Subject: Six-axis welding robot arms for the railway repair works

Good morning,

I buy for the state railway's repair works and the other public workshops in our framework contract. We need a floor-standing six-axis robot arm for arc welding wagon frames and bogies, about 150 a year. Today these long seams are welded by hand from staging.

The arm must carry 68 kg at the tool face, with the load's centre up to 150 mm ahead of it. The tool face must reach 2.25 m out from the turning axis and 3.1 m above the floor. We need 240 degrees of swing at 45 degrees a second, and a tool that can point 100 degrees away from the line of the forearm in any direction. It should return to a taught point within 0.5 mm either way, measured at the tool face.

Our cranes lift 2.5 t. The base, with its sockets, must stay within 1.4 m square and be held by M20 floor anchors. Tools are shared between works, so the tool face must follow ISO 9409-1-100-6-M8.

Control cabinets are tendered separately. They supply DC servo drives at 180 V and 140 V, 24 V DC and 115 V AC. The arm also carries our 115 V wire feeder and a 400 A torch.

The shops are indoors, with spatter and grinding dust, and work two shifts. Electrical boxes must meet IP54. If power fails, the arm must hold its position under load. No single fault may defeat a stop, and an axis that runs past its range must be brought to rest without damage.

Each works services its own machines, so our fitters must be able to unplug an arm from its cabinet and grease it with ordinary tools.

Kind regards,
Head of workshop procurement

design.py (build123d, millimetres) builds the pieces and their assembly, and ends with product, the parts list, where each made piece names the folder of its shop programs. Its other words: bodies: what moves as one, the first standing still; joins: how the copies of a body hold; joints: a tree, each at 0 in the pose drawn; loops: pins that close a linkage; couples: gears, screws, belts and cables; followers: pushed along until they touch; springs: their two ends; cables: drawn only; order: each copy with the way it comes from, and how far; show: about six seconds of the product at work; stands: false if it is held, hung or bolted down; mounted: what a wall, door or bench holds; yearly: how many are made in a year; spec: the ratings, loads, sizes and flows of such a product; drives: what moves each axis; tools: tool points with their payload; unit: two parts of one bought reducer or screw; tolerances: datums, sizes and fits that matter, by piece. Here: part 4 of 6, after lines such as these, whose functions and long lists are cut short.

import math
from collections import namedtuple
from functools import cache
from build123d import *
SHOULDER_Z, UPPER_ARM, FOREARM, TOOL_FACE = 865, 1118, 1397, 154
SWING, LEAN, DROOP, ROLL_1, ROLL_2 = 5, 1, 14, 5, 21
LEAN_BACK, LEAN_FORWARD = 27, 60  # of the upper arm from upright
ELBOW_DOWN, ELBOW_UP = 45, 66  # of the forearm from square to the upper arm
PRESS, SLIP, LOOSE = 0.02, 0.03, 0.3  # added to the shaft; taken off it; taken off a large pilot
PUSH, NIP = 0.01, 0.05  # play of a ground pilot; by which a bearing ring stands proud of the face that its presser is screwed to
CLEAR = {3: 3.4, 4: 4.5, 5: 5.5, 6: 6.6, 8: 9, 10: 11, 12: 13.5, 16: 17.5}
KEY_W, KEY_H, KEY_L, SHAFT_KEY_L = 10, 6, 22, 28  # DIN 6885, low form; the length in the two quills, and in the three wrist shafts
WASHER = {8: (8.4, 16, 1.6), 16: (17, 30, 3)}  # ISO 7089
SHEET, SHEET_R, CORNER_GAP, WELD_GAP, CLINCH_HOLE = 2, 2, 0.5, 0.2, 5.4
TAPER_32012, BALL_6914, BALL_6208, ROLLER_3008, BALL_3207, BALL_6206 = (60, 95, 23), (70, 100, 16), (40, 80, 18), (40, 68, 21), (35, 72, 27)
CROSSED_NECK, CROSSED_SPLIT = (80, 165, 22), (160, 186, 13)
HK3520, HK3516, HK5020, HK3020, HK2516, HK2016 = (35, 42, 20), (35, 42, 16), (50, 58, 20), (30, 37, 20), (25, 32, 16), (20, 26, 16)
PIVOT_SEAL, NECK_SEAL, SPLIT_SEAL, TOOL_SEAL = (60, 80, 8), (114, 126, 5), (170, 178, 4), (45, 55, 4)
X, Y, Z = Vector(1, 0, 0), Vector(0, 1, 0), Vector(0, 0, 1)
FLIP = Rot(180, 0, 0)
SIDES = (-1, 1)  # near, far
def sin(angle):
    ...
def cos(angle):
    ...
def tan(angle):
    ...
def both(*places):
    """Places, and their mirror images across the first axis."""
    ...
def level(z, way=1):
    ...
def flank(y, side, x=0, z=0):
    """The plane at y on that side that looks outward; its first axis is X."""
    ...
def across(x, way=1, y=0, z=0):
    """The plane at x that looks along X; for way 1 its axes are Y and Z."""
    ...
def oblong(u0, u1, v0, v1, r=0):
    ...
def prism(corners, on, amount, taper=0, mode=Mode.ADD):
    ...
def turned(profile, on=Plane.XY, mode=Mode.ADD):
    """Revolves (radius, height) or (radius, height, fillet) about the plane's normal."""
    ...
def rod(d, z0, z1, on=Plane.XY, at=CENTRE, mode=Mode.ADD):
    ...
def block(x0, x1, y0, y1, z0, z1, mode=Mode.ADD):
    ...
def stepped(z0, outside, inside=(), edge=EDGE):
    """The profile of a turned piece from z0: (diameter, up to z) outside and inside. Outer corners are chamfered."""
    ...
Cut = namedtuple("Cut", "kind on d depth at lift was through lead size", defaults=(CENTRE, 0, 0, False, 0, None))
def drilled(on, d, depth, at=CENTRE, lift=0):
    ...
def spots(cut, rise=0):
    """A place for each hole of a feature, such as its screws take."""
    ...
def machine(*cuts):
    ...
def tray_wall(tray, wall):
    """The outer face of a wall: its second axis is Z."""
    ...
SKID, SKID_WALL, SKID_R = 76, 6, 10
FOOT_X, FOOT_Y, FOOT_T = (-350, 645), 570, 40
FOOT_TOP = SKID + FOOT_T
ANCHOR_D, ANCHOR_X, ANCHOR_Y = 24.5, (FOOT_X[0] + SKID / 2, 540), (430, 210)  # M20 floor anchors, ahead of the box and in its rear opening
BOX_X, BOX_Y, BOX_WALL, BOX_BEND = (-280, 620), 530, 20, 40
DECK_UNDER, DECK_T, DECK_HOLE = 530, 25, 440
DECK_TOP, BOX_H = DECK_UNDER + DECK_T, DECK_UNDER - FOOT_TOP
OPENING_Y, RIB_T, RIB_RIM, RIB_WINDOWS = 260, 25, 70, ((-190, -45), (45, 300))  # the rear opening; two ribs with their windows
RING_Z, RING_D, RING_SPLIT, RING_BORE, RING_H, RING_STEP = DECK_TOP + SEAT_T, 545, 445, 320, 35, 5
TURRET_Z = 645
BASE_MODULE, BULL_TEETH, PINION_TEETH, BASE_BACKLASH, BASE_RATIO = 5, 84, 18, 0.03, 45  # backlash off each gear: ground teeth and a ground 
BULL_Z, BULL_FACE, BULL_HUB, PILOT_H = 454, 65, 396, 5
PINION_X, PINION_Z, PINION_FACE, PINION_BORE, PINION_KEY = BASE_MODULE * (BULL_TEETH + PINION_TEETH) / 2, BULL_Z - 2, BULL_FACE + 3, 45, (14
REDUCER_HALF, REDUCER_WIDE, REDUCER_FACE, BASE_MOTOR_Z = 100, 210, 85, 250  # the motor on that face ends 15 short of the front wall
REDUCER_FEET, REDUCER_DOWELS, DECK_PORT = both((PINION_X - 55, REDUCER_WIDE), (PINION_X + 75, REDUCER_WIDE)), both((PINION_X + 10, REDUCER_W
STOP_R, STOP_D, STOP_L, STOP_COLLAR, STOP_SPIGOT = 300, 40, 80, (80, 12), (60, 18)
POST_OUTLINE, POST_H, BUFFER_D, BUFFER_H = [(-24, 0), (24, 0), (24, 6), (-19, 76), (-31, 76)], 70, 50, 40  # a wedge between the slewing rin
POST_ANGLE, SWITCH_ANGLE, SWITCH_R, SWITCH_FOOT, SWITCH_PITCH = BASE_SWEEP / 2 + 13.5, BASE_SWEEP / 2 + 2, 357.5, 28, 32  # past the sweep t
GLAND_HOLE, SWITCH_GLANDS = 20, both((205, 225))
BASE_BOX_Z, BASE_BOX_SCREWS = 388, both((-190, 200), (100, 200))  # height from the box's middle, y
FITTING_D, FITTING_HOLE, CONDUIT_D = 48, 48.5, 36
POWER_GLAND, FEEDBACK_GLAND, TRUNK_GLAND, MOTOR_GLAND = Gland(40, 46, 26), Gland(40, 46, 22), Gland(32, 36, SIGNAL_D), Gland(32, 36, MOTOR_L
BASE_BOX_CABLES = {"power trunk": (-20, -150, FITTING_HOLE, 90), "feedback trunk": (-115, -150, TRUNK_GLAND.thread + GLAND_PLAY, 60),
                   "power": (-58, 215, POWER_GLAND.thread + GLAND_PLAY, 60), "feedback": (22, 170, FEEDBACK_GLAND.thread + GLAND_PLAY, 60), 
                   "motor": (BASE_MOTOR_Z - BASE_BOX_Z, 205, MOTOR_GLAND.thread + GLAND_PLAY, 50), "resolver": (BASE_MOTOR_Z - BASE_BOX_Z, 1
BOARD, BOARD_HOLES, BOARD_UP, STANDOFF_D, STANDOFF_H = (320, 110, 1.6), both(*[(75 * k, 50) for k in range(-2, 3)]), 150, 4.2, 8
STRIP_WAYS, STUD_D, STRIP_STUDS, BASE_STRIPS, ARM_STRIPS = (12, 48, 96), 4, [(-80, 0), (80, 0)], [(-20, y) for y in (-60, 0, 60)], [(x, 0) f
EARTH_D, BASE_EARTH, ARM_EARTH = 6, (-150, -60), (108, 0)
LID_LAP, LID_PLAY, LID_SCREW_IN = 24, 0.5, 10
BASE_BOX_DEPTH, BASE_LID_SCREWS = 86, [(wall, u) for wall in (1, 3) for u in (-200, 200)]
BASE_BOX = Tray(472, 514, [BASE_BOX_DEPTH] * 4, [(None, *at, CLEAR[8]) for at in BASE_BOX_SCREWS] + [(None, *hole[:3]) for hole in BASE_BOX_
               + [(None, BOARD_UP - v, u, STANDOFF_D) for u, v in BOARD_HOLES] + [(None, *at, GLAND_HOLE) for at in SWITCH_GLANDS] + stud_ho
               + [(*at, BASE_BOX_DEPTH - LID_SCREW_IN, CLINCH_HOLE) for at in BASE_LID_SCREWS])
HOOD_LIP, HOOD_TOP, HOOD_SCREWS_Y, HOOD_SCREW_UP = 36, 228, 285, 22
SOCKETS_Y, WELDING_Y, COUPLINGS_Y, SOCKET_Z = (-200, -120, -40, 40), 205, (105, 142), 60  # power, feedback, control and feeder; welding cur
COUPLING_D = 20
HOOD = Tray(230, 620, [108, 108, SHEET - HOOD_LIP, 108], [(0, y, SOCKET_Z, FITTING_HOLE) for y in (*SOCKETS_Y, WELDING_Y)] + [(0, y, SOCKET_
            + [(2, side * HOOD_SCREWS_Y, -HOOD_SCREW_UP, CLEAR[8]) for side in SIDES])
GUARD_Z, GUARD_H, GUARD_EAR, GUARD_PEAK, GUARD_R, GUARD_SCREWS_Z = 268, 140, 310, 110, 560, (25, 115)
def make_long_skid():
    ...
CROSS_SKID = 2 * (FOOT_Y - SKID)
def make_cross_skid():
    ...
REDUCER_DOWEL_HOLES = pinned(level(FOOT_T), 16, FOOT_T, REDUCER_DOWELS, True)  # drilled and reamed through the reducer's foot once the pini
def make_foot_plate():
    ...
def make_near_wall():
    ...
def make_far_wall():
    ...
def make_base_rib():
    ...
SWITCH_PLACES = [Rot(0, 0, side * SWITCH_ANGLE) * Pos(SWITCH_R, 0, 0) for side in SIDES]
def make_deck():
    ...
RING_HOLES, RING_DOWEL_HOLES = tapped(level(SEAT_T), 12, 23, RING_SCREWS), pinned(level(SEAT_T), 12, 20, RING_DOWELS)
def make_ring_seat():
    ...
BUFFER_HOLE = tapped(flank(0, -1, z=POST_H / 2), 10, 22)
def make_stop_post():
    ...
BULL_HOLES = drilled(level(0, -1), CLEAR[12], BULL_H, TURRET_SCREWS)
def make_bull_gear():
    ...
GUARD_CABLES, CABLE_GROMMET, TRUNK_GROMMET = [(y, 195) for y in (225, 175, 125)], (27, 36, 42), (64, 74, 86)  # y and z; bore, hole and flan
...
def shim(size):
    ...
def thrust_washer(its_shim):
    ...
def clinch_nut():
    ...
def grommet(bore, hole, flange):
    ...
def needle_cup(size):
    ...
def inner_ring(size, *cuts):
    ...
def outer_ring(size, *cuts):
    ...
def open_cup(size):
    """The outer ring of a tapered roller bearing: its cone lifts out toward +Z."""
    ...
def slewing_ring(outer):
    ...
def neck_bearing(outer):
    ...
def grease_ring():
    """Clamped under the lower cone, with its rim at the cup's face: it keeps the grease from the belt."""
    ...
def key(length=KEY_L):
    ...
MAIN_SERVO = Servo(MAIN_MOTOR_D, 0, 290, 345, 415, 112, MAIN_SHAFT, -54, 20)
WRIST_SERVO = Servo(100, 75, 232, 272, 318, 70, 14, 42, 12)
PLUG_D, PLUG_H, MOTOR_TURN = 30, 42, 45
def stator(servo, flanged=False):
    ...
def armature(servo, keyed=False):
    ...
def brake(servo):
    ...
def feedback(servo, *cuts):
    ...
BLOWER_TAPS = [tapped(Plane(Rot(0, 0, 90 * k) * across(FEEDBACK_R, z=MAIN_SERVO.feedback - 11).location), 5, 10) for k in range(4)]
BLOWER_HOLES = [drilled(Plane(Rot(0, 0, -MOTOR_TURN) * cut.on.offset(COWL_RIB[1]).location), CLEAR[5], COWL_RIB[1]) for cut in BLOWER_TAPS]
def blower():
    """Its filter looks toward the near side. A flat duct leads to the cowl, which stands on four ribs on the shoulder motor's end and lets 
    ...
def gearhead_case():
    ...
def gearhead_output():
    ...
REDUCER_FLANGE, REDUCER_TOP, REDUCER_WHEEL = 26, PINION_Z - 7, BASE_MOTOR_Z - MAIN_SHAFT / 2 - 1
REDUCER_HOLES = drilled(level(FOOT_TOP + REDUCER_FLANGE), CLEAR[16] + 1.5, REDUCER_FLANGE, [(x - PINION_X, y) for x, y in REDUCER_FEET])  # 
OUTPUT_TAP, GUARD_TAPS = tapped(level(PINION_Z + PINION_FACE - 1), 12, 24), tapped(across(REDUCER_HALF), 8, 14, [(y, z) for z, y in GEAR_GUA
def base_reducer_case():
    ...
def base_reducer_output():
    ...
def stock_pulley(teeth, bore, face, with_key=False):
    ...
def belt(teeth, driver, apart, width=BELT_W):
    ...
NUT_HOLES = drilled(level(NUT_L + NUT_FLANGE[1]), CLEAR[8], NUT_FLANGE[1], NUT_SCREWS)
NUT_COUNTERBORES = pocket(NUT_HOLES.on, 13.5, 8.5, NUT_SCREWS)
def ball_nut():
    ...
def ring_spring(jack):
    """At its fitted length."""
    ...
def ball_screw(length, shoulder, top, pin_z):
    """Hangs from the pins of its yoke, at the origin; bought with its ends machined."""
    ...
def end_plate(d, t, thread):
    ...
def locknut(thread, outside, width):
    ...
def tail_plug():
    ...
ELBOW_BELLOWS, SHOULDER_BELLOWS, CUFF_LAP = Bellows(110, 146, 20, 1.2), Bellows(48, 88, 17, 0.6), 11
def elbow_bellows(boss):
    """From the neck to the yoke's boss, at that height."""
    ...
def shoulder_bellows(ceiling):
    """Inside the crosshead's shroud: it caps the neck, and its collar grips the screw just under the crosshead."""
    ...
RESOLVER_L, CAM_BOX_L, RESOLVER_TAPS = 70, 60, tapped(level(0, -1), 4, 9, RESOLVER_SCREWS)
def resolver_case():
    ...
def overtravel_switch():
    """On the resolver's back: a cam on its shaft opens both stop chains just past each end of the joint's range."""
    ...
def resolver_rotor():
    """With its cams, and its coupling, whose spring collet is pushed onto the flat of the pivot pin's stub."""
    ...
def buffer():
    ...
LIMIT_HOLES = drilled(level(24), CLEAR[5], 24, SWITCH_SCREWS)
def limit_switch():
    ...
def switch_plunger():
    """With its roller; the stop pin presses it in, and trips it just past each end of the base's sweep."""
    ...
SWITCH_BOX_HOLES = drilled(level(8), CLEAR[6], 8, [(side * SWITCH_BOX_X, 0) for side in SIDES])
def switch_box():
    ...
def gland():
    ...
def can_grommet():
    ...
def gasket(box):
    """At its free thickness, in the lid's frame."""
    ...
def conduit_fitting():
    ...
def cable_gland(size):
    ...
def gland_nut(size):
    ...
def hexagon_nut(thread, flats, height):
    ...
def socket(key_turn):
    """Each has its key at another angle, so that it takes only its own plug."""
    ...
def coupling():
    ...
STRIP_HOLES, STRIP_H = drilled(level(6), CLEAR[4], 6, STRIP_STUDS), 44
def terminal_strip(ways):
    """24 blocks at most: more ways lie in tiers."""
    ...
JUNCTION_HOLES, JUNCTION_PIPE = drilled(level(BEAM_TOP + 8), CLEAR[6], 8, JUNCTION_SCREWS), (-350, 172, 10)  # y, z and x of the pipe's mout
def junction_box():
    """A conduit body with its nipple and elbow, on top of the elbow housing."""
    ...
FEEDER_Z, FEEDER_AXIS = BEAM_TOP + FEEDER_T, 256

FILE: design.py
FEEDER_SHAFT, FEEDER_OUTPUT = across(0, z=FEEDER_AXIS), flank(0, 1, -545, 270)
FEEDER_HOLES = drilled(level(FEEDER_Z + 8), CLEAR[8], 8, FEEDER_FEET)


def feeder_gearbox():
    with BuildPart() as part:
        prism(oblong(-590, -492, -42, 42, 12), level(196), 130)
        fillet(part.faces().sort_by(Axis.Z)[-1].edges(), 8)
        rod(40 + PRESS, 40, 54, FEEDER_OUTPUT)
        rod(50, -504, -490, FEEDER_SHAFT, mode=Mode.SUBTRACT)
    return part.part


def feeder_head():
    with BuildPart() as part:
        prism(oblong(-662, -458, -74, 132, 6), level(FEEDER_Z), 8)
        block(-580, -505, -30, 100, FEEDER_Z, 196)
        prism(oblong(-635, -500, 42, 130, 14), level(196), 125)
        rod(34, -665, -600, across(0, y=88, z=238))
        rod(22, 321, 345, at=[(-610, 105)])
        rod(40, 40, 55, FEEDER_OUTPUT, mode=Mode.SUBTRACT)
        machine(FEEDER_HOLES)
    return part.part


def feeder_motor():
    with BuildPart() as part:
        turned(stepped(-503, [(50 + PRESS, -492), (70, -478), (88, -345), (82, -312)], edge=3), FEEDER_SHAFT)
    return part.part


def gas_valve():
    with BuildPart() as part:
        prism(oblong(-464, -398, -20, 20, 5), level(FEEDER_AXIS + 45), 42)
        turned(oblong(44, 46, -440, -422), FEEDER_SHAFT)
    return part.part


TORCH_Z, TORCH_PLATE, TORCH_SCREWS = MOUNT_T, 10, both((50 * cos(30), 50 * sin(30)))  # from the tool flange's face
TORCH_LINE = [(118, -45, -12), (306, 46, 91), (477, 104, 84)]  # top of the handle, its end, the tip


def torch():
    top, end, tip = map(Vector, TORCH_LINE)
    handle = Plane(top, z_dir=end - top)
    with BuildPart() as part:
        turned([(0, 0), (14, 0), (15, 70), (22, 140, 30), (20, (end - top).length - 20, 20), (9, (end - top).length), (0, (end - top).length)], handle)
        with BuildLine() as path:
            FilletPolyline(end - handle.z_dir * 20, end + handle.z_dir * 100, tip, radius=40)
        with BuildSketch(handle.offset((end - top).length - 20)):
            Circle(7)
        sweep(path=path.wire())
        prism([(30, -36, 4), (165, -62, 8), (190, -5, 8), (30, 36, 4)], level(TORCH_Z), TORCH_PLATE)
        rod(MOUNT_TUBE + 2, TORCH_Z - 1, TORCH_Z + TORCH_PLATE + 1, mode=Mode.SUBTRACT)
        machine(drilled(level(TORCH_Z + TORCH_PLATE), CLEAR[8], TORCH_PLATE, TORCH_SCREWS))
    return part.part


# ================================================================ where everything stands
def xyz(place):
    return [round(v, 3) for v in place.position]


def at(place, x=0, y=0, z=0):
    return xyz(place * Pos(x, y, z))


def way(place, x=0, y=0, z=1):
    return [round(v, 6) for v in (place * Pos(x, y, z)).position - place.position]


BASE, TURRET = Rot(0, 0, -SWING), Pos(0, 0, TURRET_Z)
ARM = Pos(0, 0, SHOULDER_Z) * Rot(0, -LEAN, 0)
FORE = ARM * Pos(0, 0, UPPER_ARM) * Rot(0, LEAN - DROOP, 0)
CASE, SHAFTS = FORE * across(REAR_FACE).location, FORE * across(-FOREARM).location
FIRST_ROLL = SHAFTS * Rot(0, 0, 90 + ROLL_1)
REAR = FIRST_ROLL * NECK.location.inverse()
FRONT = REAR * Rot(0, 0, 180 + ROLL_2)
TOOL = FRONT * BOSS.location
PIVOTS = [frame * flank(0, side).location for frame in (ARM, ARM * Pos(0, 0, UPPER_ARM)) for side in SIDES]  # shoulder near and far, elbow near and far
PIN_PLACES = [frame * flank(PIN_FLOOR, side).location for frame in (Pos(0, 0, SHOULDER_Z), FORE) for side in SIDES]
CANS, CAPS = [[place * Pos(0, 0, PAD_Y) for place in PIVOTS[k::2]] for k in (0, 1)]
CAN_PLACES = [place * Pos(0, 0, DISC_T) * Rot(0, 0, 180) for place in CANS]


def jack_frame(trunnion, pin):
    line = pin.position - trunnion.position
    return Plane(trunnion.position, Y.cross(line), line).location, line.length


def jack_length(trunnion, pin, turn):
    """From trunnion to pin, both given from the joint's axis, once the pin's link has turned."""
    return math.dist(trunnion, (pin[0] * cos(turn) + pin[1] * sin(turn), pin[1] * cos(turn) - pin[0] * sin(turn)))


SHOULDER, SHOULDER_L = jack_frame(TURRET * Pos(SHOULDER_JACK[0], 0, SHOULDER_JACK[1]), ARM * Pos(SHOULDER_PIN[0], 0, SHOULDER_PIN[1]))
ELBOW, ELBOW_L = jack_frame(ARM * Pos(ELBOW_JACK[0], 0, ELBOW_JACK[1]), FORE * Pos(YOKE_PIN[0], 0, YOKE_PIN[1]))
JACKS, ROD_ENDS = [SHOULDER, ELBOW], [SHOULDER * Pos(0, 0, SHOULDER_L), ELBOW * Pos(0, 0, ELBOW_L)]
STROKE = {"shoulder": [jack_length((SHOULDER_JACK[0], SHOULDER_JACK[1] - PIVOT_H), SHOULDER_PIN, turn) for turn in (LEAN_BACK, -LEAN_FORWARD)],
          "elbow": [jack_length((ELBOW_JACK[0], ELBOW_JACK[1] - UPPER_ARM), YOKE_PIN, turn) for turn in (-ELBOW_DOWN, ELBOW_UP)]}
SCREW_L = {jack: math.ceil(STROKE[jack][1] - NUT_Z[jack]) + FREE_RUN[jack] + SPRING_STROKE[jack] + THIMBLE_LIP[1] for jack in STROKE}
JACK_BUFFER_L = 5 * round((STROKE["elbow"][0] + YOKE_BOSS - NECK_LIP[1] - OVERRUN_IN) / 5)
NUTS = [place * Pos(0, 0, NUT_Z[jack]) for place, jack in zip(JACKS, STROKE)]
SCREW_TIPS = [place * Pos(0, 0, -SCREW_L[jack]) for place, jack in zip(ROD_ENDS, STROKE)]
JACK_MOTORS = [place * MOTOR_SEAT.location * Rot(0, 0, -MOTOR_TURN) for place in JACKS]
BELLOWS_Z = [(NECK_TOP["shoulder"] - CUFF_LAP, SHOULDER_L + CROSSHEAD_UNDER), (NECK_TOP["elbow"] - CUFF_LAP, ELBOW_L + YOKE_BOSS + CUFF_LAP)]
LONG_PINS, SHORT_PINS = [ARM * on.location for on in LUG_SEATS], [TURRET * on.location for on in EAR_SEATS] + [ROD_ENDS[1] * on.location for on in YOKE_SEATS]
NEEDLES = [frame * flank(ARM_END - HK3520[2] - 1, side).location for frame in (*JACKS, ROD_ENDS[0]) for side in SIDES] + [FORE * flank(YOKE_FLOOR, side, *YOKE_PIN).location for side in SIDES]

PINION = BASE * Pos(PINION_X, 0, 0)
PINION_TURN = Rot(0, 0, 180 + 180 / PINION_TEETH - SWING * BULL_TEETH / PINION_TEETH)
BASE_MOTOR = PINION * across(-REDUCER_FACE, -1, z=BASE_MOTOR_Z).location * Rot(0, 0, -90)
POSTS = [BASE * Rot(0, 0, side * POST_ANGLE) * Pos(STOP_R, 0, DECK_TOP + POST_H / 2) * Rot(90 - 90 * side, 0, 0) * Pos(0, 0, -POST_H / 2) for side in SIDES]
SWITCHES = [BASE * place * Pos(0, 0, DECK_TOP) for place in SWITCH_PLACES]
BASE_BOX_AT = BASE * Plane((BOX_X[0], 0, BASE_BOX_Z), Z, -X).location
BOARD_AT = BASE_BOX_AT * Pos(BOARD_UP, 0, STANDOFF_H) * Rot(0, 0, 90)
HOOD_AT, GUARD_AT = BASE * Pos(BOX_X[1] + HOOD.w / 2, 0, HOOD_TOP) * FLIP, BASE * Pos(BOX_X[1], 0, GUARD_Z)
(*SOCKETS, WELDING_SOCKET), COUPLINGS = [[HOOD_AT * tray_wall(HOOD, 0).location * Pos(y, SOCKET_Z, 0) for y in row] for row in ((*SOCKETS_Y, WELDING_Y), COUPLINGS_Y)]
ARM_BOX_AT = ARM * Plane((0, -PAD_Y, ARM_BOX_Z), -Z, -Y).location
FITTINGS, GLANDS, MOTOR_GLANDS, BLANKS, (ARM_TRUNK,) = [[ARM_BOX_AT * tray_wall(ARM_BOX, wall).location * Pos(u, v, 0) for wall, u, v in holes]
                                                        for holes in (ARM_FITTINGS, ARM_GLANDS, ARM_MOTOR_GLANDS, ARM_BLANKS, [ARM_TRUNK_GLAND])]
EYES = [ARM * Plane((EYE_X, side * EYE_Y + EYE_T / 2, 0), X, -Y).location for side in SIDES]
SWITCH_BOX_AT = ARM * flank(PAD_Y, -1, z=SWITCH_BOX_Z).location
NOSE_PLATE_AT = FORE * across(NOSE_FACE, -1).location
GEARMOTORS = [CASE * Pos(u, v) * FLIP for u, v in WRIST_MOTORS]
BELT_WAYS = [CASE * Pos(0, 0, z + face / 2) * Rot(0, 0, math.degrees(math.atan2(v, u))) for z, face, (u, v) in zip(BELT_PLANES, PULLEY_FACES, WRIST_MOTORS)]
DRIVER_PLACES = [CASE * Pos(u, v, z) for (u, v), z in zip(WRIST_MOTORS, BELT_PLANES)]
ROD_AT = FORE * Pos(ROD_X, ROD_Y, ROD_SEAT.origin.Z - ROD_DEPTH) * Rot(0, 0, -ROD_TURN)
ROD_TIP = ROD_AT * rod_path()[1] * Pos(0, 0, -55)
LEAD_POST = ROD_TIP * Rot(0, 90, 0) * Pos(0, 0, -SPOOL_HOLE.on.origin.Z)


def lid_place(place, box):
    return place * Pos(0, 0, box.walls[0] + LID_RISE) * FLIP


def lid_screws(place, box, screws, rise=SHEET + LID_PLAY):
    return [place * tray_wall(box, wall).location * Pos(u, box.walls[wall] - LID_SCREW_IN, rise) for wall, u in screws]


def meshing(wheel_place, wheel, pinion, axis_place):
    """The place of a bevel pinion on the Z of axis_place whose teeth lie in the wheel's gaps."""
    toward, back = (wheel_place.inverse() * axis_place * Pos(Z)).position, (axis_place.inverse() * wheel_place * Pos(Z)).position
    contact, own = math.degrees(math.atan2(toward.Y, toward.X)), math.degrees(math.atan2(back.Y, back.X))
    return axis_place * Rot(0, 0, own + (180 + contact * wheel.teeth) / pinion.teeth)


SPINDLE_WHEEL_AT = FRONT * FLIP
IDLER_WHEELS = [FRONT, FRONT * FLIP]
MIDDLE = meshing(SPINDLE_WHEEL_AT, BIG_WHEEL, BIG_PINION, FIRST_ROLL)
INNER = meshing(IDLER_WHEELS[1], SMALL_WHEEL, SMALL_PINION, FIRST_ROLL)
THIRD_ROLL = meshing(IDLER_WHEELS[0], SMALL_WHEEL, SMALL_PINION, TOOL) * Rot(0, 0, -5 * 360 / SMALL_PINION.teeth)
MOUNT = THIRD_ROLL * Pos(0, 0, TOOL_FACE)
TUBE_PLACES = {OUTER_TUBE: FIRST_ROLL, MIDDLE_TUBE: MIDDLE, INNER_TUBE: INNER}


def on(place, cut, rise=0):
    return [place * spot for spot in spots(cut, rise)]


def on_each(places, cut, rise=0):
    return [spot for place in places for spot in on(place, cut, rise)]


def raised(places, z, turn=Location()):
    return [place * Pos(0, 0, z) * turn for place in places]


def cross_pin(place, z, x0):
    return place * across(x0, z=z).location


# For each kind of strip, its place in the base's box and in the arm's
STRIPS = [[box * Pos(*place, SHEET) for box, place in ((BASE_BOX_AT, low), (ARM_BOX_AT, high))] for low, high in zip(BASE_STRIPS, ARM_STRIPS)]
ALL_STRIPS, EARTH_STUDS = [kind[k] for k in (0, 1) for kind in STRIPS], [BASE_BOX_AT * Pos(*BASE_EARTH), ARM_BOX_AT * Pos(*ARM_EARTH)]
BASE_WAYS = {name: BASE_BOX_AT * Pos(up, y) * FLIP for name, (up, y, *_) in BASE_BOX_CABLES.items()}
BASE_FITTING, BASE_TRUNK = BASE_WAYS["power trunk"], BASE_WAYS["feedback trunk"]
CABLE_GLANDS = {"Power gland": (POWER_GLAND, [BASE_WAYS["power"]]), "Feedback gland": (FEEDBACK_GLAND, [BASE_WAYS["feedback"]]), "Control gland": (TRUNK_GLAND, [BASE_WAYS["control"]]),
                "Base motor gland": (MOTOR_GLAND, [BASE_WAYS["motor"]]), "Jack motor gland": (MOTOR_GLAND, MOTOR_GLANDS), "Trunk gland": (TRUNK_GLAND, [BASE_TRUNK, ARM_TRUNK])}
NOZZLE_AT = PINION * across(REDUCER_HALF + SHEET, z=NOZZLE_Z).location
SLEEVE_BEARINGS = [CASE * Pos(u, v, end - BALL_6206[2]) for (u, v), end in zip(WRIST_MOTORS[1:], SLEEVE_ENDS)]
PULLEY_PLACES = [place * Pos(0, 0, tube.end + PULLEY_LIP) * FLIP for tube, place in TUBE_PLACES.items()]
GEARHEAD_SEATS = on(CASE, GEARHEAD_COUNTERBORES, -GEARHEAD_COUNTERBORES.depth)
JOINT_PINS, PLATE_PINS = on(FORE, HOUSING_CUTS[2], -JOINT_PIN_IN), [CASE * Pos(u, v, -PLATE_PIN_IN) for u, v in PLATE_DOWELS]
BLOWER_AT = SHOULDER * MOTOR_SEAT.location
ARM_BOX_FLOOR, BASE_BOX_FLOOR = [Cut("drill", level(SHEET), 0, 0, [hole[1:3] for hole in box.holes[:4]]) for box in (ARM_BOX, BASE_BOX)]
CAN_BOLTS = drilled(level(0), CLEAR[6], DISC_T, CAN_SCREWS)
MOUNT_BOLTS = [(u, v) for u, v in FLANGE_SCREWS if u < 1]

# The places of the pieces that have several copies. Of two jacks or pivots, the shoulder's comes first.
AT = {
    "Long skid": [BASE * across(FOOT_X[0], y=side * (FOOT_Y - SKID / 2), z=SKID / 2).location for side in SIDES],
    "Cross skid": [BASE * flank(-CROSS_SKID / 2, -1, x, SKID / 2).location for x in ANCHOR_X],
    "Base rib": [BASE * flank(-y, -1, z=FOOT_TOP).location for y in (-OPENING_Y, OPENING_Y + RIB_T)],
    "Stop post": POSTS,
    "Buffer": on_each(POSTS, BUFFER_HOLE),
    "Limit switch": SWITCHES,
    "Switch plunger": SWITCHES,
    "Switch screw": on_each(SWITCHES, LIMIT_HOLES),
    "Reducer washer": on(PINION, REDUCER_HOLES),
    "Reducer screw": on(PINION, REDUCER_HOLES, WASHER[16][2]),
    "Reducer dowel": on(BASE * Pos(0, 0, SKID), REDUCER_DOWEL_HOLES, REDUCER_FLANGE - 50),
    "Deck plug": [BASE * Pos(x, y, DECK_TOP) for x, y in REDUCER_FEET + REDUCER_DOWELS],
    "Ring dowel": on(BASE * Pos(0, 0, DECK_TOP), RING_DOWEL_HOLES, -RING_DOWEL_HOLES.depth),
    "Guard grommet": [PINION * across(REDUCER_HALF, y=y, z=z).location for y, z in GUARD_CABLES],
    "Gear guard screw": on(PINION, GUARD_TAPS, SHEET),
    "Ring screw": on(BASE * Pos(0, 0, DECK_TOP), RING_HOLES, RING_H),
    "Turret bolt": on(Pos(0, 0, BULL_Z), BULL_HOLES),
    "Base box screw": on(BASE_BOX_AT, BASE_BOX_FLOOR),
    "Standoff": [BOARD_AT * Pos(u, v, -STANDOFF_H) for u, v in BOARD_HOLES],
    "Board screw": [BOARD_AT * Pos(u, v, BOARD[2]) for u, v in BOARD_HOLES],
    "Base lid screw": lid_screws(BASE_BOX_AT, BASE_BOX, BASE_LID_SCREWS),
    "Base lid nut": raised(lid_screws(BASE_BOX_AT, BASE_BOX, BASE_LID_SCREWS, -SHEET), 0, FLIP),
    "Hose coupling": COUPLINGS,
    "Coupling nut": raised(COUPLINGS, -SHEET, FLIP),
    "Bore cover screw": on(TURRET, BORE_COVER_TAPS, SHEET),
    "Hood screw": [BASE * across(BOX_X[1] + SHEET, y=side * HOOD_SCREWS_Y, z=HOOD_TOP + HOOD_SCREW_UP).location for side in SIDES],
    "Guard screw": on(GUARD_AT, GUARD_HOLES),
    "Arm box gland": GLANDS,
    "Blanking plug": BLANKS,
    **{name: places for name, (_, places) in CABLE_GLANDS.items()},
    **{f"{name} nut": raised(places, -SHEET, FLIP) for name, (_, places) in CABLE_GLANDS.items()},
    "Base box gland": [BASE_BOX_AT * Pos(*place) * FLIP for place in SWITCH_GLANDS] + [BASE_WAYS["resolver"]],
    "Index screw": on(TURRET * DOG_FACE.location, DOG_HOLES, -DOG_SINK),
    "Pivot seal": raised(PIVOTS, PIN_SEAT_Y - PIVOT_SEAL[2] - 2),
    "Pivot bearing cup": raised(PIVOTS, PIN_SEAT_Y),
    "Pivot bearing cone": raised(PIVOTS, PIN_SEAT_Y),
    "Pivot shim": raised(PIVOTS, PIN_SEAT_Y + TAPER_32012[2]),
    "Pivot pin": PIN_PLACES,
    "Pin screw": on_each(PIN_PLACES, PIN_HOLES),
    "Pivot cap": CAPS,
    "Cap screw": on_each(CAPS, CAN_BOLTS, DISC_T),
    "Resolver plate": CANS,
    "Resolver": raised(CANS, DISC_T),
    "Overtravel switch": raised(CANS, DISC_T),
    "Resolver shaft": raised(PIN_PLACES[::2], PAD_Y + DISC_T - PIN_FLOOR),
    "Resolver screw": on_each(raised(CANS, DISC_T), RESOLVER_TAPS, DISC_T + DISC_PILOT),
    "Resolver plate screw": [can * Pos(u, v, DISC_T) for can in CANS for u, v in DISC_SCREWS],
    "Resolver dowel": [can * Pos(*DISC_DOWEL[0], DISC_T - 14) for can in CANS],
    "Plate nipple": on_each(CANS, DISC_NIPPLE_HOLE),
    "Cap nipple": on_each(CAPS, CAP_NIPPLE_HOLE),
    "Pivot can": CAN_PLACES,
    "Can grommet": [can * across(CAN_D / 2 + (CAN_L - z) * tan(1.1), z=z).location for can in CAN_PLACES for z, _ in CAN_CABLES.at],
    "Can screw": on_each(CAN_PLACES, CAN_BOLTS, CAN_FLANGE),
    "Long trunnion": LONG_PINS,
    "Long trunnion screw": on_each(LONG_PINS, TRUNNION_HOLES),
    "Short trunnion": SHORT_PINS,
    "Short trunnion screw": on_each(SHORT_PINS, TRUNNION_HOLES),
    "Trunnion washer": raised(NEEDLES[:6], -1 - TRUNNION_WASHER[2]),
    "Jack needle bearing": NEEDLES[:4],
    "Crosshead needle bearing": NEEDLES[4:6],
    "Yoke needle bearing": NEEDLES[6:],
    "Lifting eye": EYES,
    "Eye screw": on_each(EYES, EYE_HOLES),
    "Arm box screw": on(ARM_BOX_AT, ARM_BOX_FLOOR),
    "Terminal strip": STRIPS[0],
    "Control strip": STRIPS[1],
    "Signal strip": STRIPS[2],
    "Strip stud": on_each(ALL_STRIPS, STRIP_HOLES, -STRIP_HOLES.depth - SHEET),
    "Strip nut": on_each(ALL_STRIPS, STRIP_HOLES),
    "Earth stud": EARTH_STUDS,
    "Earth nut": raised(EARTH_STUDS, SHEET),
    "Conduit fitting": FITTINGS,
    "Fitting nut": raised(FITTINGS, -SHEET, FLIP),
    "Socket nut": raised([*SOCKETS, WELDING_SOCKET], -SHEET, FLIP),
    "Arm lid screw": lid_screws(ARM_BOX_AT, ARM_BOX, ARM_LID_SCREWS),
    "Arm lid nut": raised(lid_screws(ARM_BOX_AT, ARM_BOX, ARM_LID_SCREWS, -SHEET), 0, FLIP),
    "Switch box screw": on(SWITCH_BOX_AT, SWITCH_BOX_HOLES),
    "Jack housing": JACKS,
    "Upper thrust cup": raised(JACKS, UPPER_BEARING_Z),
    "Upper thrust cone": raised(JACKS, UPPER_BEARING_Z),
    "Lower thrust cup": raised(JACKS, LOWER_BEARING_Z + TAPER_32012[2], FLIP),
    "Lower thrust cone": raised(JACKS, LOWER_BEARING_Z + TAPER_32012[2], FLIP),
    "Grease ring": raised(JACKS, LOWER_BEARING_Z, FLIP),
    "Jack nipple": on_each(JACKS, JACK_GREASE[0]),
    "Quill nipple": [place * quill_cuts(jack)[2].on.location for place, jack in zip(JACKS, STROKE)],
    "Neck plug": [place * NECK_PORTS[jack].on.location for place, jack in zip(JACKS, STROKE)],
    "Quill key": on_each(JACKS, QUILL_KEY),
    "Nut pulley": raised(JACKS, JACK_PULLEY_Z[0]),
    "Locknut": raised(JACKS, JACK_PULLEY_Z[0], FLIP),
    "Nut screw": on_each(NUTS, NUT_HOLES, -NUT_COUNTERBORES.depth),
    "Stop thimble": [place * Pos(0, 0, SPRING_Z[jack]) for place, jack in zip(JACKS, STROKE)],
    "Screw stop": raised(SCREW_TIPS, 0, FLIP),
    "Tip screw": raised(SCREW_TIPS, -SCREW_STOP[1], FLIP),
    "Jack motor": JACK_MOTORS,
    "Jack armature": JACK_MOTORS,
    "Jack brake": JACK_MOTORS,
    "Jack feedback": JACK_MOTORS,
    "Blower screw": [BLOWER_AT * cut.on.location for cut in BLOWER_HOLES],
    "Motor screw": on_each(JACKS, MOTOR_COUNTERBORES, -MOTOR_COUNTERBORES.depth),
    "Motor pulley": raised(JACK_MOTORS, JACK_PULLEY_Z[0] - PLATE_Z[1]),
    "Jack belt": raised(JACKS, sum(JACK_PULLEY_Z) / 2),
    "Belt cover": JACKS,
    "Cover screw": on_each(JACKS, COVER_TAPS, PLATE_Z[0] - COVER_Z),
    "Tail tube": JACKS,
    "Tail plug": raised(JACKS, TAIL_END),
    "Shoulder neck screw": on(SHOULDER, NECK_TAPS, NECK_FLANGE),
    "Elbow neck screw": on(ELBOW, ELBOW_NECK_HOLES),
    "Joint dowel": JOINT_PINS[:1],
    "Joint diamond pin": raised(JOINT_PINS[1:], JOINT_PIN_IN),
    "Joint screw": [place * FLIP for place in on(FORE, JOINT_HOLES, -END_WALL)],
    "Hand cover screw": on(FORE, HAND_TAPS, SHEET),
    "Neck dowel": on(REAR, NECK_DOWEL_HOLES, -NECK_DOWEL_HOLES.depth),

    "Nose screw": on(NOSE_PLATE_AT, NOSE_PLATE_HOLES),
    "Neck bolt": on(FIRST_ROLL, DRIVE_HOLES),
    "Feeder plate washer": on(FORE, FEEDER_TAPS, FEEDER_T),
    "Feeder plate screw": on(FORE, FEEDER_TAPS, FEEDER_T + 2),
    "Feeder screw": on(FORE, FEEDER_HOLES),
    "Junction screw": on(FORE, JUNCTION_HOLES),
    "Plate dowel": PLATE_PINS[:1],
    "Plate diamond pin": raised(PLATE_PINS[1:], PLATE_PIN_IN),
    "Plate screw": on(CASE, PLATE_HOLES, -PLATE_COUNTERBORES.depth),
    "Gearhead": GEARMOTORS,
    "Gearhead output": GEARMOTORS,
    "Wrist motor": GEARMOTORS,
    "Wrist armature": GEARMOTORS,
    "Wrist brake": GEARMOTORS,
    "Wrist feedback": GEARMOTORS,
    "Gearhead washer": GEARHEAD_SEATS,
    "Gearhead screw": raised(GEARHEAD_SEATS, WASHER[8][2]),
    "Sleeve screw": on(CASE, GEARHEAD_HOLES, SLEEVE_FLANGE[1])[4:],
    "Sleeve bearing outer ring": SLEEVE_BEARINGS,
    "Sleeve bearing inner ring": SLEEVE_BEARINGS,
    "Support washer": [CASE * Pos(0, 0, z) for z in (0, SUPPORT_WASHER[2] + BALL_6914[2])],
    "Outer needle bearing": [FIRST_ROLL * Pos(0, 0, OUTER_TUBE.end - HK5020[2] - back) for back in (NEEDLE_SPAN, 0)],
    "Middle needle bearing": [MIDDLE * Pos(0, 0, MIDDLE_TUBE.end - HK3020[2] - back) for back in (NEEDLE_SPAN, 0)],
    "Drive pulley": DRIVER_PLACES[1:],
    "Case screw": [CASE * Pos(u, v) * FLIP for u, v in CASE_SCREWS],
    "Shaft key": [place * cut.on.location for tube, place in TUBE_PLACES.items() for cut in tube_keyseats(tube)],
    "Middle pin": [cross_pin(MIDDLE * Rot(0, 0, turn + more), s, MIDDLE_TUBE.d / 2 - 14) for _, s, turn in MIDDLE_PINS for more in (0, 180)],
    "Inner pin": [cross_pin(INNER, s, -15) for _, s, _ in INNER_PINS],
    "Ball nipple": [REAR * REAR_GREASE.on.location, FRONT * FRONT_GREASE.on.location],
    "Skirt screw": on(FRONT, SKIRT_TAPS, NIP + SKIRT_RING[1]),
    "Spindle dowel": on(FRONT, POLE_DOWEL_HOLES, -POLE_DOWEL_HOLES.depth),
    "Pinion needle bearing": [MIDDLE * Pos(0, 0, MIDDLE_FACE + HK2016[2]) * FLIP, MIDDLE * Pos(0, 0, MIDDLE_END - HK2016[2])],
    "Idler wheel": IDLER_WHEELS,
    "Idler needle bearing": raised(IDLER_WHEELS, WHEEL_BACK - HK2516[2]),
    "Idler thrust washer": raised(IDLER_WHEELS, WHEEL_FACE - THRUST_T),
    "Idler shim": raised(IDLER_WHEELS, WHEEL_FACE - THRUST_SHIM_T),
    "Spindle screw": on(FRONT, SPINDLE_HOLES),
    "Retainer screw": on(FRONT, RETAINER_TAPS, RETAINER_T),
    "Split screw": on(REAR, SPLIT_TAPS, NIP + RING_T),
    "Pole cap screw": on(REAR, CAP_TAPS, POLE_CAP_T),
    "Mount screw": [MOUNT * Pos(u, v, MOUNT_T) for u, v in MOUNT_BOLTS],
    "Torch screw": [MOUNT * Pos(u, v, TORCH_Z + TORCH_PLATE) for u, v in TORCH_SCREWS],
}

if __name__ == "__main__":
    long_skid, cross_skid, base_rib, stop_post, lifting_eye = make_long_skid(), make_cross_skid(), make_base_rib(), make_stop_post(), make_lifting_eye()
    pivot_pin, pivot_cap, resolver_plate, pivot_can = make_pivot_pin(), make_pivot_cap(), make_resolver_plate(), make_pivot_can()
    long_trunnion, short_trunnion, idler_wheel = make_long_trunnion(), make_short_trunnion(), make_idler_wheel()
    jack_housing, nut_pulley, belt_cover, tail_tube, stop_thimble = make_jack_housing(), make_nut_pulley(), make_belt_cover(), make_tail_tube(), make_stop_thimble()
    taper_cup, taper_cone, trunnion_needles = open_cup(TAPER_32012), inner_ring(TAPER_32012), needle_cup(HK3520)
    fitting_nut, wide_washer, nipple = hexagon_nut(FITTING_D, 56, 6), ring(8.4, 24, 2), grease_nipple()
    motor_pulley = stock_pulley(MOTOR_TEETH, MAIN_SHAFT, NUT_PULLEY.face)
    wide_drive_pulley, drive_pulley = [stock_pulley(DRIVER_TEETH, GEARHEAD_SHAFT, face, True) for face in PULLEY_FACES[:2]]
    wrist_belts = [belt(teeth, DRIVER_TEETH, math.hypot(*motor), width) for teeth, motor, width in zip(WRIST_TEETH, WRIST_MOTORS, WRIST_BELTS)]
    assembly = Compound(children=[
        # base
        BASE * Pos(0, 0, SKID) * make_foot_plate(),  # Foot plate-1
        *[place * long_skid for place in AT["Long skid"]],  # Long skid
        *[place * cross_skid for place in AT["Cross skid"]],  # Cross skid
        BASE * Pos(0, 0, FOOT_TOP) * make_near_wall(),  # Near wall-1
        BASE * Pos(0, 0, FOOT_TOP) * make_far_wall(),  # Far wall-1
        *[place * base_rib for place in AT["Base rib"]],  # Base rib
        BASE * Pos(0, 0, DECK_UNDER) * make_deck(),  # Deck-1
        BASE * Pos(0, 0, DECK_TOP) * make_ring_seat(),  # Ring seat-1
        *[place * stop_post for place in AT["Stop post"]],  # Stop post
        *[place * buffer() for place in AT["Buffer"]],  # Buffer
        *[place * limit_switch() for place in AT["Limit switch"]],  # Limit switch
        *[place * switch_plunger() for place in AT["Switch plunger"]],  # Switch plunger
        *[place * cap_screw(5, 35) for place in AT["Switch screw"]],  # Switch screw
        PINION * base_reducer_case(),  # Base reducer-1
        PINION * PINION_TURN * base_reducer_output(),  # Base reducer output-1
        PINION * PINION_TURN * Pos(0, 0, PINION_Z) * make_base_pinion(),  # Base pinion-1
        PINION * Pos(0, 0, PINION_Z + PINION_FACE) * end_plate(56, 8, 12),  # Pinion end plate-1
        PINION * Pos(0, 0, PINION_Z + PINION_FACE + 8) * sunk_screw(12, 30),  # Pinion screw-1
        PINION * across(REDUCER_HALF).location * make_gear_guard(),  # Gear guard-1
        *[place * cap_screw(8, 12) for place in AT["Gear guard screw"]],  # Gear guard screw
        *[place * grommet(*CABLE_GROMMET) for place in AT["Guard grommet"]],  # Guard grommet
        NOZZLE_AT * grease_nipple(NOZZLE_THREAD, 38),  # Pinion nozzle-1
        NOZZLE_AT * Pos(0, 0, -SHEET) * FLIP * hexagon_nut(6, 10, 5.2),  # Nozzle nut-1
        BASE_MOTOR * stator(MAIN_SERVO),  # Base motor-1
        BASE_MOTOR * armature(MAIN_SERVO),  # Base armature-1
        BASE_MOTOR * brake(MAIN_SERVO),  # Base brake-1
        BASE_MOTOR * feedback(MAIN_SERVO),  # Base feedback-1
        *[place * ring(*WASHER[16], 0) for place in AT["Reducer washer"]],  # Reducer washer
        *[place * cap_screw(16, 50) for place in AT["Reducer screw"]],  # Reducer screw
        *[place * dowel(16, 50) for place in AT["Reducer dowel"]],  # Reducer dowel
        *[place * hole_plug(DECK_PORT, DECK_PORT + 6, 12) for place in AT["Deck plug"]],  # Deck plug
        BASE * Pos(0, 0, RING_Z) * slewing_ring(True),  # Slewing outer ring-1
        *[place * cap_screw(12, 55) for place in AT["Ring screw"]],  # Ring screw
        *[place * dowel(12, 40) for place in AT["Ring dowel"]],  # Ring dowel
        BASE_BOX_AT * make_base_box(),  # Base box-1
        *[place * cap_screw(8, 12) for place in AT["Base box screw"]],  # Base box screw
        *[place * gland() for place in AT["Base box gland"]],  # Base box gland
        *[place * ring(3, STANDOFF_D, STANDOFF_H, 0) for place in AT["Standoff"]],  # Standoff
        BASE_FITTING * conduit_fitting(),  # Base fitting-1
        BASE_FITTING * Pos(0, 0, -SHEET) * FLIP * fitting_nut,  # Base fitting nut-1
        *[place * cable_gland(TRUNK_GLAND) for place in AT["Trunk gland"]],  # Trunk gland
        *[place * gland_nut(TRUNK_GLAND) for place in AT["Trunk gland nut"]],  # Trunk gland nut
        *[place * cable_gland(POWER_GLAND) for place in AT["Power gland"]],  # Power gland
        *[place * gland_nut(POWER_GLAND) for place in AT["Power gland nut"]],  # Power gland nut
        *[place * cable_gland(FEEDBACK_GLAND) for place in AT["Feedback gland"]],  # Feedback gland
        *[place * gland_nut(FEEDBACK_GLAND) for place in AT["Feedback gland nut"]],  # Feedback gland nut
        *[place * cable_gland(TRUNK_GLAND) for place in AT["Control gland"]],  # Control gland
        *[place * gland_nut(TRUNK_GLAND) for place in AT["Control gland nut"]],  # Control gland nut
        *[place * cable_gland(MOTOR_GLAND) for place in AT["Base motor gland"]],  # Base motor gland
        *[place * gland_nut(MOTOR_GLAND) for place in AT["Base motor gland nut"]],  # Base motor gland nut
        BOARD_AT * make_brake_board(),  # Brake board-1
        *[place * pan_screw() for place in AT["Board screw"]],  # Board screw
        lid_place(BASE_BOX_AT, BASE_BOX) * make_base_lid(),  # Base lid-1
        lid_place(BASE_BOX_AT, BASE_BOX) * gasket(BASE_BOX),  # Base gasket-1
        *[place * button_screw(4, 8) for place in AT["Base lid screw"]],  # Base lid screw
        *[place * clinch_nut() for place in AT["Base lid nut"]],  # Base lid nut
        HOOD_AT * make_connector_hood(),  # Connector hood-1
        SOCKETS[0] * socket(80),  # Socket-1
        SOCKETS[1] * socket(110),  # Feedback socket-1
        SOCKETS[2] * socket(250),  # Control socket-1
        SOCKETS[3] * socket(280),  # Feeder socket-1
        WELDING_SOCKET * socket(180),  # Welding socket-1
        *[place * fitting_nut for place in AT["Socket nut"]],  # Socket nut
        *[place * coupling() for place in AT["Hose coupling"]],  # Hose coupling
        *[place * hexagon_nut(COUPLING_D, 24, 5) for place in AT["Coupling nut"]],  # Coupling nut
        *[place * cap_screw(8, 12) for place in AT["Hood screw"]],  # Hood screw
        GUARD_AT * make_cable_guard(),  # Cable guard-1
        *[place * cap_screw(8, 12) for place in AT["Guard screw"]],  # Guard screw
        # turret
        TURRET * make_turret(),  # Turret-1
        TURRET * Pos(0, 0, -PILOT_H - SHEET) * make_bore_cover(),  # Bore cover-1
        TURRET * Pos(*TRUNK_WAY, -PILOT_H - SHEET) * grommet(*TRUNK_GROMMET),  # Trunk grommet-1
        *[place * cap_screw(6, 12) for place in AT["Bore cover screw"]],  # Bore cover screw
        Pos(0, 0, RING_Z) * slewing_ring(False),  # Slewing inner ring-1
        Pos(0, 0, BULL_Z) * make_bull_gear(),  # Bull gear-1
        *[place * cap_screw(12, 220) for place in AT["Turret bolt"]],  # Turret bolt
        TURRET * Pos(STOP_SEAT.origin) * make_stop_pin(),  # Stop pin-1
        TURRET * Pos(STOP_R, 0, TURRET_FLANGE) * sunk_screw(16, 40),  # Stop screw-1
        TURRET * DOG_FACE.location * make_index_block(),  # Index block-1
        *[place * cap_screw(10, 70) for place in AT["Index screw"]],  # Index screw
        # upper arm, with both its pivots
        ARM * make_upper_arm(),  # Upper arm-1
        *[place * ring(*PIVOT_SEAL) for place in AT["Pivot seal"]],  # Pivot seal
        *[place * taper_cup for place in AT["Pivot bearing cup"]],  # Pivot bearing cup
        *[place * taper_cone for place in AT["Pivot bearing cone"]],  # Pivot bearing cone
        *[place * ring(PIVOT_SHIM[0] + 0.1, *PIVOT_SHIM[1:], 0) for place in AT["Pivot shim"]],  # Pivot shim
        *[place * pivot_pin for place in AT["Pivot pin"]],  # Pivot pin
        *[place * cap_screw(10, 110) for place in AT["Pin screw"]],  # Pin screw
        *[place * pivot_cap for place in AT["Pivot cap"]],  # Pivot cap
        *[place * cap_screw(6, 16) for place in AT["Cap screw"]],  # Cap screw
        *[place * nipple for place in AT["Cap nipple"]],  # Cap nipple
        *[place * resolver_plate for place in AT["Resolver plate"]],  # Resolver plate
        *[place * resolver_case() for place in AT["Resolver"]],  # Resolver
        *[place * overtravel_switch() for place in AT["Overtravel switch"]],  # Overtravel switch
        *[place * resolver_rotor() for place in AT["Resolver shaft"]],  # Resolver shaft
        *[place * cap_screw(4, 16) for place in AT["Resolver screw"]],  # Resolver screw
        *[place * sunk_screw(5, 16) for place in AT["Resolver plate screw"]],  # Resolver plate screw
        *[place * dowel(8, 14) for place in AT["Resolver dowel"]],  # Resolver dowel
        *[place * nipple for place in AT["Plate nipple"]],  # Plate nipple
        *[place * pivot_can for place in AT["Pivot can"]],  # Pivot can
        *[place * can_grommet() for place in AT["Can grommet"]],  # Can grommet
        *[place * cap_screw(6, 30) for place in AT["Can screw"]],  # Can screw
        *[place * lifting_eye for place in AT["Lifting eye"]],  # Lifting eye
        *[place * cap_screw(12, 80) for place in AT["Eye screw"]],  # Eye screw
        ARM_BOX_AT * make_arm_box(),  # Arm box-1
        ARM_BOX_AT * tray_wall(ARM_BOX, 3).offset(-SHEET).location * make_arm_box_front(),  # Arm box front-1
        *[place * cap_screw(8, 12) for place in AT["Arm box screw"]],  # Arm box screw
        *[place * terminal_strip(STRIP_WAYS[0]) for place in AT["Terminal strip"]],  # Terminal strip
        *[place * terminal_strip(STRIP_WAYS[1]) for place in AT["Control strip"]],  # Control strip
        *[place * terminal_strip(STRIP_WAYS[2]) for place in AT["Signal strip"]],  # Signal strip
        *[place * ring(0, STUD_D, 16, 0) for place in AT["Strip stud"]],  # Strip stud
        *[place * hexagon_nut(4, 7, 3.2) for place in AT["Strip nut"]],  # Strip nut
        *[place * ring(0, EARTH_D, 16, 0) for place in AT["Earth stud"]],  # Earth stud
        *[place * hexagon_nut(EARTH_D, 10, 5.2) for place in AT["Earth nut"]],  # Earth nut
        *[place * conduit_fitting() for place in AT["Conduit fitting"]],  # Conduit fitting
        *[place * fitting_nut for place in AT["Fitting nut"]],  # Fitting nut
        *[place * gland() for place in AT["Arm box gland"]],  # Arm box gland
        *[place * cable_gland(MOTOR_GLAND) for place in AT["Jack motor gland"]],  # Jack motor gland
        *[place * gland_nut(MOTOR_GLAND) for place in AT["Jack motor gland nut"]],  # Jack motor gland nut
        *[place * hole_plug(GLAND_HOLE, 26, 6) for place in AT["Blanking plug"]],  # Blanking plug
        lid_place(ARM_BOX_AT, ARM_BOX) * make_arm_lid(),  # Arm lid-1
        lid_place(ARM_BOX_AT, ARM_BOX) * gasket(ARM_BOX),  # Arm gasket-1
        *[place * button_screw(4, 8) for place in AT["Arm lid screw"]],  # Arm lid screw
        *[place * clinch_nut() for place in AT["Arm lid nut"]],  # Arm lid nut
        SWITCH_BOX_AT * switch_box(),  # Switch box-1
        *[place * cap_screw(6, 16) for place in AT["Switch box screw"]],  # Switch box screw
        # jacks
        *[place * jack_housing for place in AT["Jack housing"]],  # Jack housing
        *[place * nipple for place in AT["Jack nipple"]],  # Jack nipple
        *[place * ring(TRUNNION_WASHER[0], TRUNNION_WASHER[1] - 0.2, TRUNNION_WASHER[2], 0) for place in AT["Trunnion washer"]],  # Trunnion washer
        *[place * trunnion_needles for place in AT["Jack needle bearing"]],  # Jack needle bearing
        *[place * taper_cup for place in AT["Upper thrust cup"]],  # Upper thrust cup
        *[place * taper_cone for place in AT["Upper thrust cone"]],  # Upper thrust cone
        *[place * taper_cup for place in AT["Lower thrust cup"]],  # Lower thrust cup
        *[place * taper_cone for place in AT["Lower thrust cone"]],  # Lower thrust cone
        *[place * grease_ring() for place in AT["Grease ring"]],  # Grease ring
        SHOULDER * make_shoulder_quill(),  # Shoulder quill-1
        ELBOW * make_elbow_quill(),  # Elbow quill-1
        *[place * nipple for place in AT["Quill nipple"]],  # Quill nipple
        *[place * key() for place in AT["Quill key"]],  # Quill key
        *[place * nut_pulley for place in AT["Nut pulley"]],  # Nut pulley
        *[place * locknut(TAPER_32012[0], *LOCKNUT) for place in AT["Locknut"]],  # Locknut
        NUTS[0] * ball_nut(),  # Shoulder ball nut-1
        NUTS[1] * ball_nut(),  # Elbow ball nut-1
        ROD_ENDS[0] * ball_screw(SCREW_L["shoulder"], CROSSHEAD_UNDER, CROSSHEAD_TOP - 2, 0),  # Shoulder ball screw-1
        ROD_ENDS[1] * ball_screw(SCREW_L["elbow"], YOKE_BOSS, YOKE_BAR[1] - 2, YOKE_PIN_Z),  # Elbow ball screw-1
        *[place * cap_screw(8, 20) for place in AT["Nut screw"]],  # Nut screw
        AT["Stop thimble"][0] * ring_spring("shoulder"),  # Shoulder ring spring-1
        AT["Stop thimble"][1] * ring_spring("elbow"),  # Elbow ring spring-1
        *[place * stop_thimble for place in AT["Stop thimble"]],  # Stop thimble
        *[place * end_plate(*SCREW_STOP, 16) for place in AT["Screw stop"]],  # Screw stop
        *[place * sunk_screw(16, 40) for place in AT["Tip screw"]],  # Tip screw
        *[place * stator(MAIN_SERVO, True) for place in AT["Jack motor"]],  # Jack motor
        *[place * armature(MAIN_SERVO, True) for place in AT["Jack armature"]],  # Jack armature
        *[place * brake(MAIN_SERVO) for place in AT["Jack brake"]],  # Jack brake
        *[place * feedback(MAIN_SERVO, *BLOWER_TAPS) for place in AT["Jack feedback"]],  # Jack feedback
        BLOWER_AT * blower(),  # Blower-1
        *[place * cap_screw(5, 20) for place in AT["Blower screw"]],  # Blower screw
        *[place * cap_screw(10, 25) for place in AT["Motor screw"]],  # Motor screw
        *[place * motor_pulley for place in AT["Motor pulley"]],  # Motor pulley
        *[place * belt(NUT_TEETH, MOTOR_TEETH, MOTOR_X) for place in AT["Jack belt"]],  # Jack belt
        *[place * belt_cover for place in AT["Belt cover"]],  # Belt cover
        *[place * cap_screw(6, 60) for place in AT["Cover screw"]],  # Cover screw
        *[place * tail_tube for place in AT["Tail tube"]],  # Tail tube
        *[place * tail_plug() for place in AT["Tail plug"]],  # Tail plug
        SHOULDER * make_shoulder_neck(),  # Shoulder neck-1
        *[place * cap_screw(6, 25) for place in AT["Shoulder neck screw"]],  # Shoulder neck screw
        SHOULDER * Pos(0, 0, BARREL_TOP + NECK_FLANGE) * make_stop_pad(),  # Stop pad-1
        SHOULDER * shoulder_bellows(SHOULDER_L + CROSSHEAD_UNDER),  # Shoulder bellows-1
        ELBOW * make_elbow_neck(),  # Elbow neck-1
        *[place * cap_screw(6, 130) for place in AT["Elbow neck screw"]],  # Elbow neck screw
        *[place * hole_plug(NIPPLE_PORT, 14, 4) for place in AT["Neck plug"]],  # Neck plug
        ELBOW * Pos(0, 0, NECK_LIP[1]) * ring(*JACK_BUFFER, JACK_BUFFER_L, 2),  # Jack buffer-1
        ELBOW * elbow_bellows(ELBOW_L + YOKE_BOSS),  # Bellows-1
        ROD_ENDS[0] * make_crosshead(),  # Crosshead-1
        cross_pin(ROD_ENDS[0], 0, -47.5) * dowel(CROSS_PIN, 95),  # Crosshead pin-1
        *[place * trunnion_needles for place in AT["Crosshead needle bearing"]],  # Crosshead needle bearing
        ROD_ENDS[1] * make_yoke(),  # Yoke-1
        cross_pin(ROD_ENDS[1], YOKE_PIN_Z, -40) * dowel(CROSS_PIN, 80),  # Yoke pin-1
        *[place * long_trunnion for place in AT["Long trunnion"]],  # Long trunnion
        *[place * cap_screw(6, 20) for place in AT["Long trunnion screw"]],  # Long trunnion screw
        *[place * short_trunnion for place in AT["Short trunnion"]],  # Short trunnion
        *[place * cap_screw(6, 20) for place in AT["Short trunnion screw"]],  # Short trunnion screw
        # forearm
        FORE * make_elbow_housing(),  # Elbow housing-1
        *[place * trunnion_needles for place in AT["Yoke needle bearing"]],  # Yoke needle bearing
        FORE * make_forearm(),  # Forearm-1
        *[place * dowel(10, 24) for place in AT["Joint dowel"]],  # Joint dowel
        *[place * diamond_pin(10) for place in AT["Joint diamond pin"]],  # Joint diamond pin
        *[place * cap_screw(10, 45) for place in AT["Joint screw"]],  # Joint screw
        FORE * HAND_HOLE.location * make_hand_cover(),  # Hand cover-1
        *[place * button_screw(6, 12) for place in AT["Hand cover screw"]],  # Hand cover screw
        NOSE_PLATE_AT * Pos(0, 0, -CROSSED_NECK[2]) * neck_bearing(True),  # Neck outer ring-1
        NOSE_PLATE_AT * make_nose_plate(),  # Nose plate-1
        NOSE_PLATE_AT * Pos(0, 0, NOSE_PLATE_T - NECK_SEAL[2]) * ring(*NECK_SEAL),  # Neck seal-1
        *[place * cap_screw(5, 40) for place in AT["Nose screw"]],  # Nose screw
        FORE * junction_box(),  # Junction box-1
        *[place * cap_screw(6, 20) for place in AT["Junction screw"]],  # Junction screw
        # wrist drive
        CASE * make_motor_plate(),  # Motor plate-1
        *[place * dowel(8, 30) for place in AT["Plate dowel"]],  # Plate dowel
        *[place * diamond_pin(8) for place in AT["Plate diamond pin"]],  # Plate diamond pin
        *[place * cap_screw(8, 25) for place in AT["Plate screw"]],  # Plate screw
        CASE * Pos(0, 0, SUPPORT_WASHER[2]) * outer_ring(BALL_6914),  # Tail bearing outer ring-1
        CASE * Pos(0, 0, SUPPORT_WASHER[2]) * inner_ring(BALL_6914),  # Tail bearing inner ring-1
        *[place * ring(SUPPORT_WASHER[0] + 0.1, *SUPPORT_WASHER[1:], 0) for place in AT["Support washer"]],  # Support washer
        *[place * gearhead_case() for place in AT["Gearhead"]],  # Gearhead
        *[place * gearhead_output() for place in AT["Gearhead output"]],  # Gearhead output
        *[place * stator(WRIST_SERVO) for place in AT["Wrist motor"]],  # Wrist motor
        *[place * armature(WRIST_SERVO) for place in AT["Wrist armature"]],  # Wrist armature
        *[place * brake(WRIST_SERVO) for place in AT["Wrist brake"]],  # Wrist brake
        *[place * feedback(WRIST_SERVO) for place in AT["Wrist feedback"]],  # Wrist feedback
        *[place * ring(*WASHER[8], 0) for place in AT["Gearhead washer"]],  # Gearhead washer
        *[place * cap_screw(8, 25) for place in AT["Gearhead screw"]],  # Gearhead screw
        CASE * Pos(*WRIST_MOTORS[1]) * make_middle_sleeve(),  # Middle sleeve-1
        CASE * Pos(*WRIST_MOTORS[2]) * make_inner_sleeve(),  # Inner sleeve-1
        *[place * cap_screw(8, 40) for place in AT["Sleeve screw"]],  # Sleeve screw
        *[place * outer_ring(BALL_6206) for place in AT["Sleeve bearing outer ring"]],  # Sleeve bearing outer ring
        *[place * inner_ring(BALL_6206) for place in AT["Sleeve bearing inner ring"]],  # Sleeve bearing inner ring
        DRIVER_PLACES[0] * wide_drive_pulley,  # Wide drive pulley-1
        *[place * drive_pulley for place in AT["Drive pulley"]],  # Drive pulley
        BELT_WAYS[0] * wrist_belts[0],  # Outer belt-1
        BELT_WAYS[1] * wrist_belts[1],  # Middle belt-1
        BELT_WAYS[2] * wrist_belts[2],  # Inner belt-1
        PULLEY_PLACES[0] * make_outer_pulley(),  # Outer pulley-1
        PULLEY_PLACES[1] * make_middle_pulley(),  # Middle pulley-1
        PULLEY_PLACES[2] * make_inner_pulley(),  # Inner pulley-1
        *[place * key(SHAFT_KEY_L) for place in AT["Shaft key"]],  # Shaft key

        CASE * Pos(0, 0, PLATE_T) * make_drive_case(),  # Drive case-1
        *[place * cap_screw(6, 35) for place in AT["Case screw"]],  # Case screw
        FIRST_ROLL * make_outer_shaft(),  # Outer shaft-1
        FIRST_ROLL * make_drive_flange(),  # Drive flange-1
        *[place * needle_cup(HK5020) for place in AT["Outer needle bearing"]],  # Outer needle bearing
        MIDDLE * make_middle_shaft(),  # Middle shaft-1
        *[place * dowel(8, 14) for place in AT["Middle pin"]],  # Middle pin
        *[place * needle_cup(HK3020) for place in AT["Middle needle bearing"]],  # Middle needle bearing
        INNER * make_inner_shaft(),  # Inner shaft-1
        *[place * dowel(6, 30) for place in AT["Inner pin"]],  # Inner pin
        # wrist
        REAR * make_rear_half(),  # Rear half-1
        FIRST_ROLL * Pos(0, 0, NECK_FACE) * neck_bearing(False),  # Neck inner ring-1
        *[place * cap_screw(5, 50) for place in AT["Neck bolt"]],  # Neck bolt
        *[place * dowel(6, 45) for place in AT["Neck dowel"]],  # Neck dowel
        *[place * nipple for place in AT["Ball nipple"]],  # Ball nipple
        MIDDLE * make_middle_pinion(),  # Middle pinion-1
        MIDDLE * Pos(0, 0, FRONT_BEARING_S - PINION_SHIM[2]) * shim(PINION_SHIM),  # Pinion shim-1
        *[place * needle_cup(HK2016) for place in AT["Pinion needle bearing"]],  # Pinion needle bearing
        MIDDLE * Pos(0, 0, FRONT_BEARING_S) * outer_ring(ROLLER_3008),  # Front bearing outer ring-1
        MIDDLE * Pos(0, 0, FRONT_BEARING_S) * inner_ring(ROLLER_3008),  # Front bearing inner ring-1
        MIDDLE * make_bearing_spacer(),  # Bearing spacer-1
        MIDDLE * Pos(0, 0, REAR_BEARING_S) * outer_ring(BALL_6208),  # Rear bearing outer ring-1
        MIDDLE * Pos(0, 0, REAR_BEARING_S) * inner_ring(BALL_6208),  # Rear bearing inner ring-1
        INNER * make_inner_pinion(),  # Inner pinion-1
        MIDDLE * Pos(0, 0, MIDDLE_FACE - THRUST_T) * thrust_washer(INNER_SHIM),  # Pinion thrust washer-1
        MIDDLE * Pos(0, 0, MIDDLE_FACE - THRUST_SHIM_T) * shim(INNER_SHIM),  # Inner pinion shim-1
        FRONT * make_front_half(),  # Front half-1
        REAR * Pos(0, 0, SPLIT_Z) * outer_ring(CROSSED_SPLIT),  # Split outer ring-1
        REAR * Pos(0, 0, SPLIT_Z) * inner_ring(CROSSED_SPLIT),  # Split inner ring-1
        FRONT * Pos(0, 0, SPLIT_Z) * FLIP * make_skirt_ring(),  # Skirt ring-1
        *[place * sunk_screw(3, 10) for place in AT["Skirt screw"]],  # Skirt screw
        REAR * Pos(0, 0, RIM_Z) * make_split_ring(),  # Split ring-1
        REAR * Pos(0, 0, RIM_Z + RING_T - SPLIT_SEAL[2]) * ring(*SPLIT_SEAL),  # Split seal-1
        *[place * sunk_screw(5, 16) for place in AT["Split screw"]],  # Split screw
        FRONT * make_oblique_spindle(),  # Oblique spindle-1
        *[place * dowel(8, 20) for place in AT["Spindle dowel"]],  # Spindle dowel
        *[place * cap_screw(8, 20) for place in AT["Spindle screw"]],  # Spindle screw
        FRONT * make_oblique_shaft(),  # Oblique shaft-1
        *[place * idler_wheel for place in AT["Idler wheel"]],  # Idler wheel
        *[place * needle_cup(HK2516) for place in AT["Idler needle bearing"]],  # Idler needle bearing
        *[place * thrust_washer(IDLER_SHIM) for place in AT["Idler thrust washer"]],  # Idler thrust washer
        *[place * shim(IDLER_SHIM) for place in AT["Idler shim"]],  # Idler shim
        SPINDLE_WHEEL_AT * make_spindle_wheel(),  # Spindle wheel-1
        REAR * Pos(0, 0, SPINDLE_END) * needle_cup(HK3516),  # Pole needle bearing-1
        SPINDLE_WHEEL_AT * Pos(0, 0, -SPINDLE_END) * end_plate(*SPINDLE_PLATE, 8),  # Spindle washer-1
        SPINDLE_WHEEL_AT * Pos(0, 0, SPINDLE_PLATE[1] - SPINDLE_END) * sunk_screw(8, 16),  # Spindle end screw-1
        REAR * REAR_POLE_FACE.location * make_pole_cap(),  # Pole cap-1
        *[place * sunk_screw(5, 16) for place in AT["Pole cap screw"]],  # Pole cap screw
        THIRD_ROLL * make_tool_pinion(),  # Tool pinion-1
        TOOL * Pos(0, 0, TOOL_NEEDLE_S) * needle_cup(HK2016),  # Tool needle bearing-1
        THIRD_ROLL * Pos(0, 0, TOOL_BEARING_S - TOOL_WASHER[1]) * make_tool_washer(),  # Tool washer-1
        TOOL * Pos(0, 0, TOOL_BEARING_S) * outer_ring(BALL_3207),  # Tool bearing outer ring-1
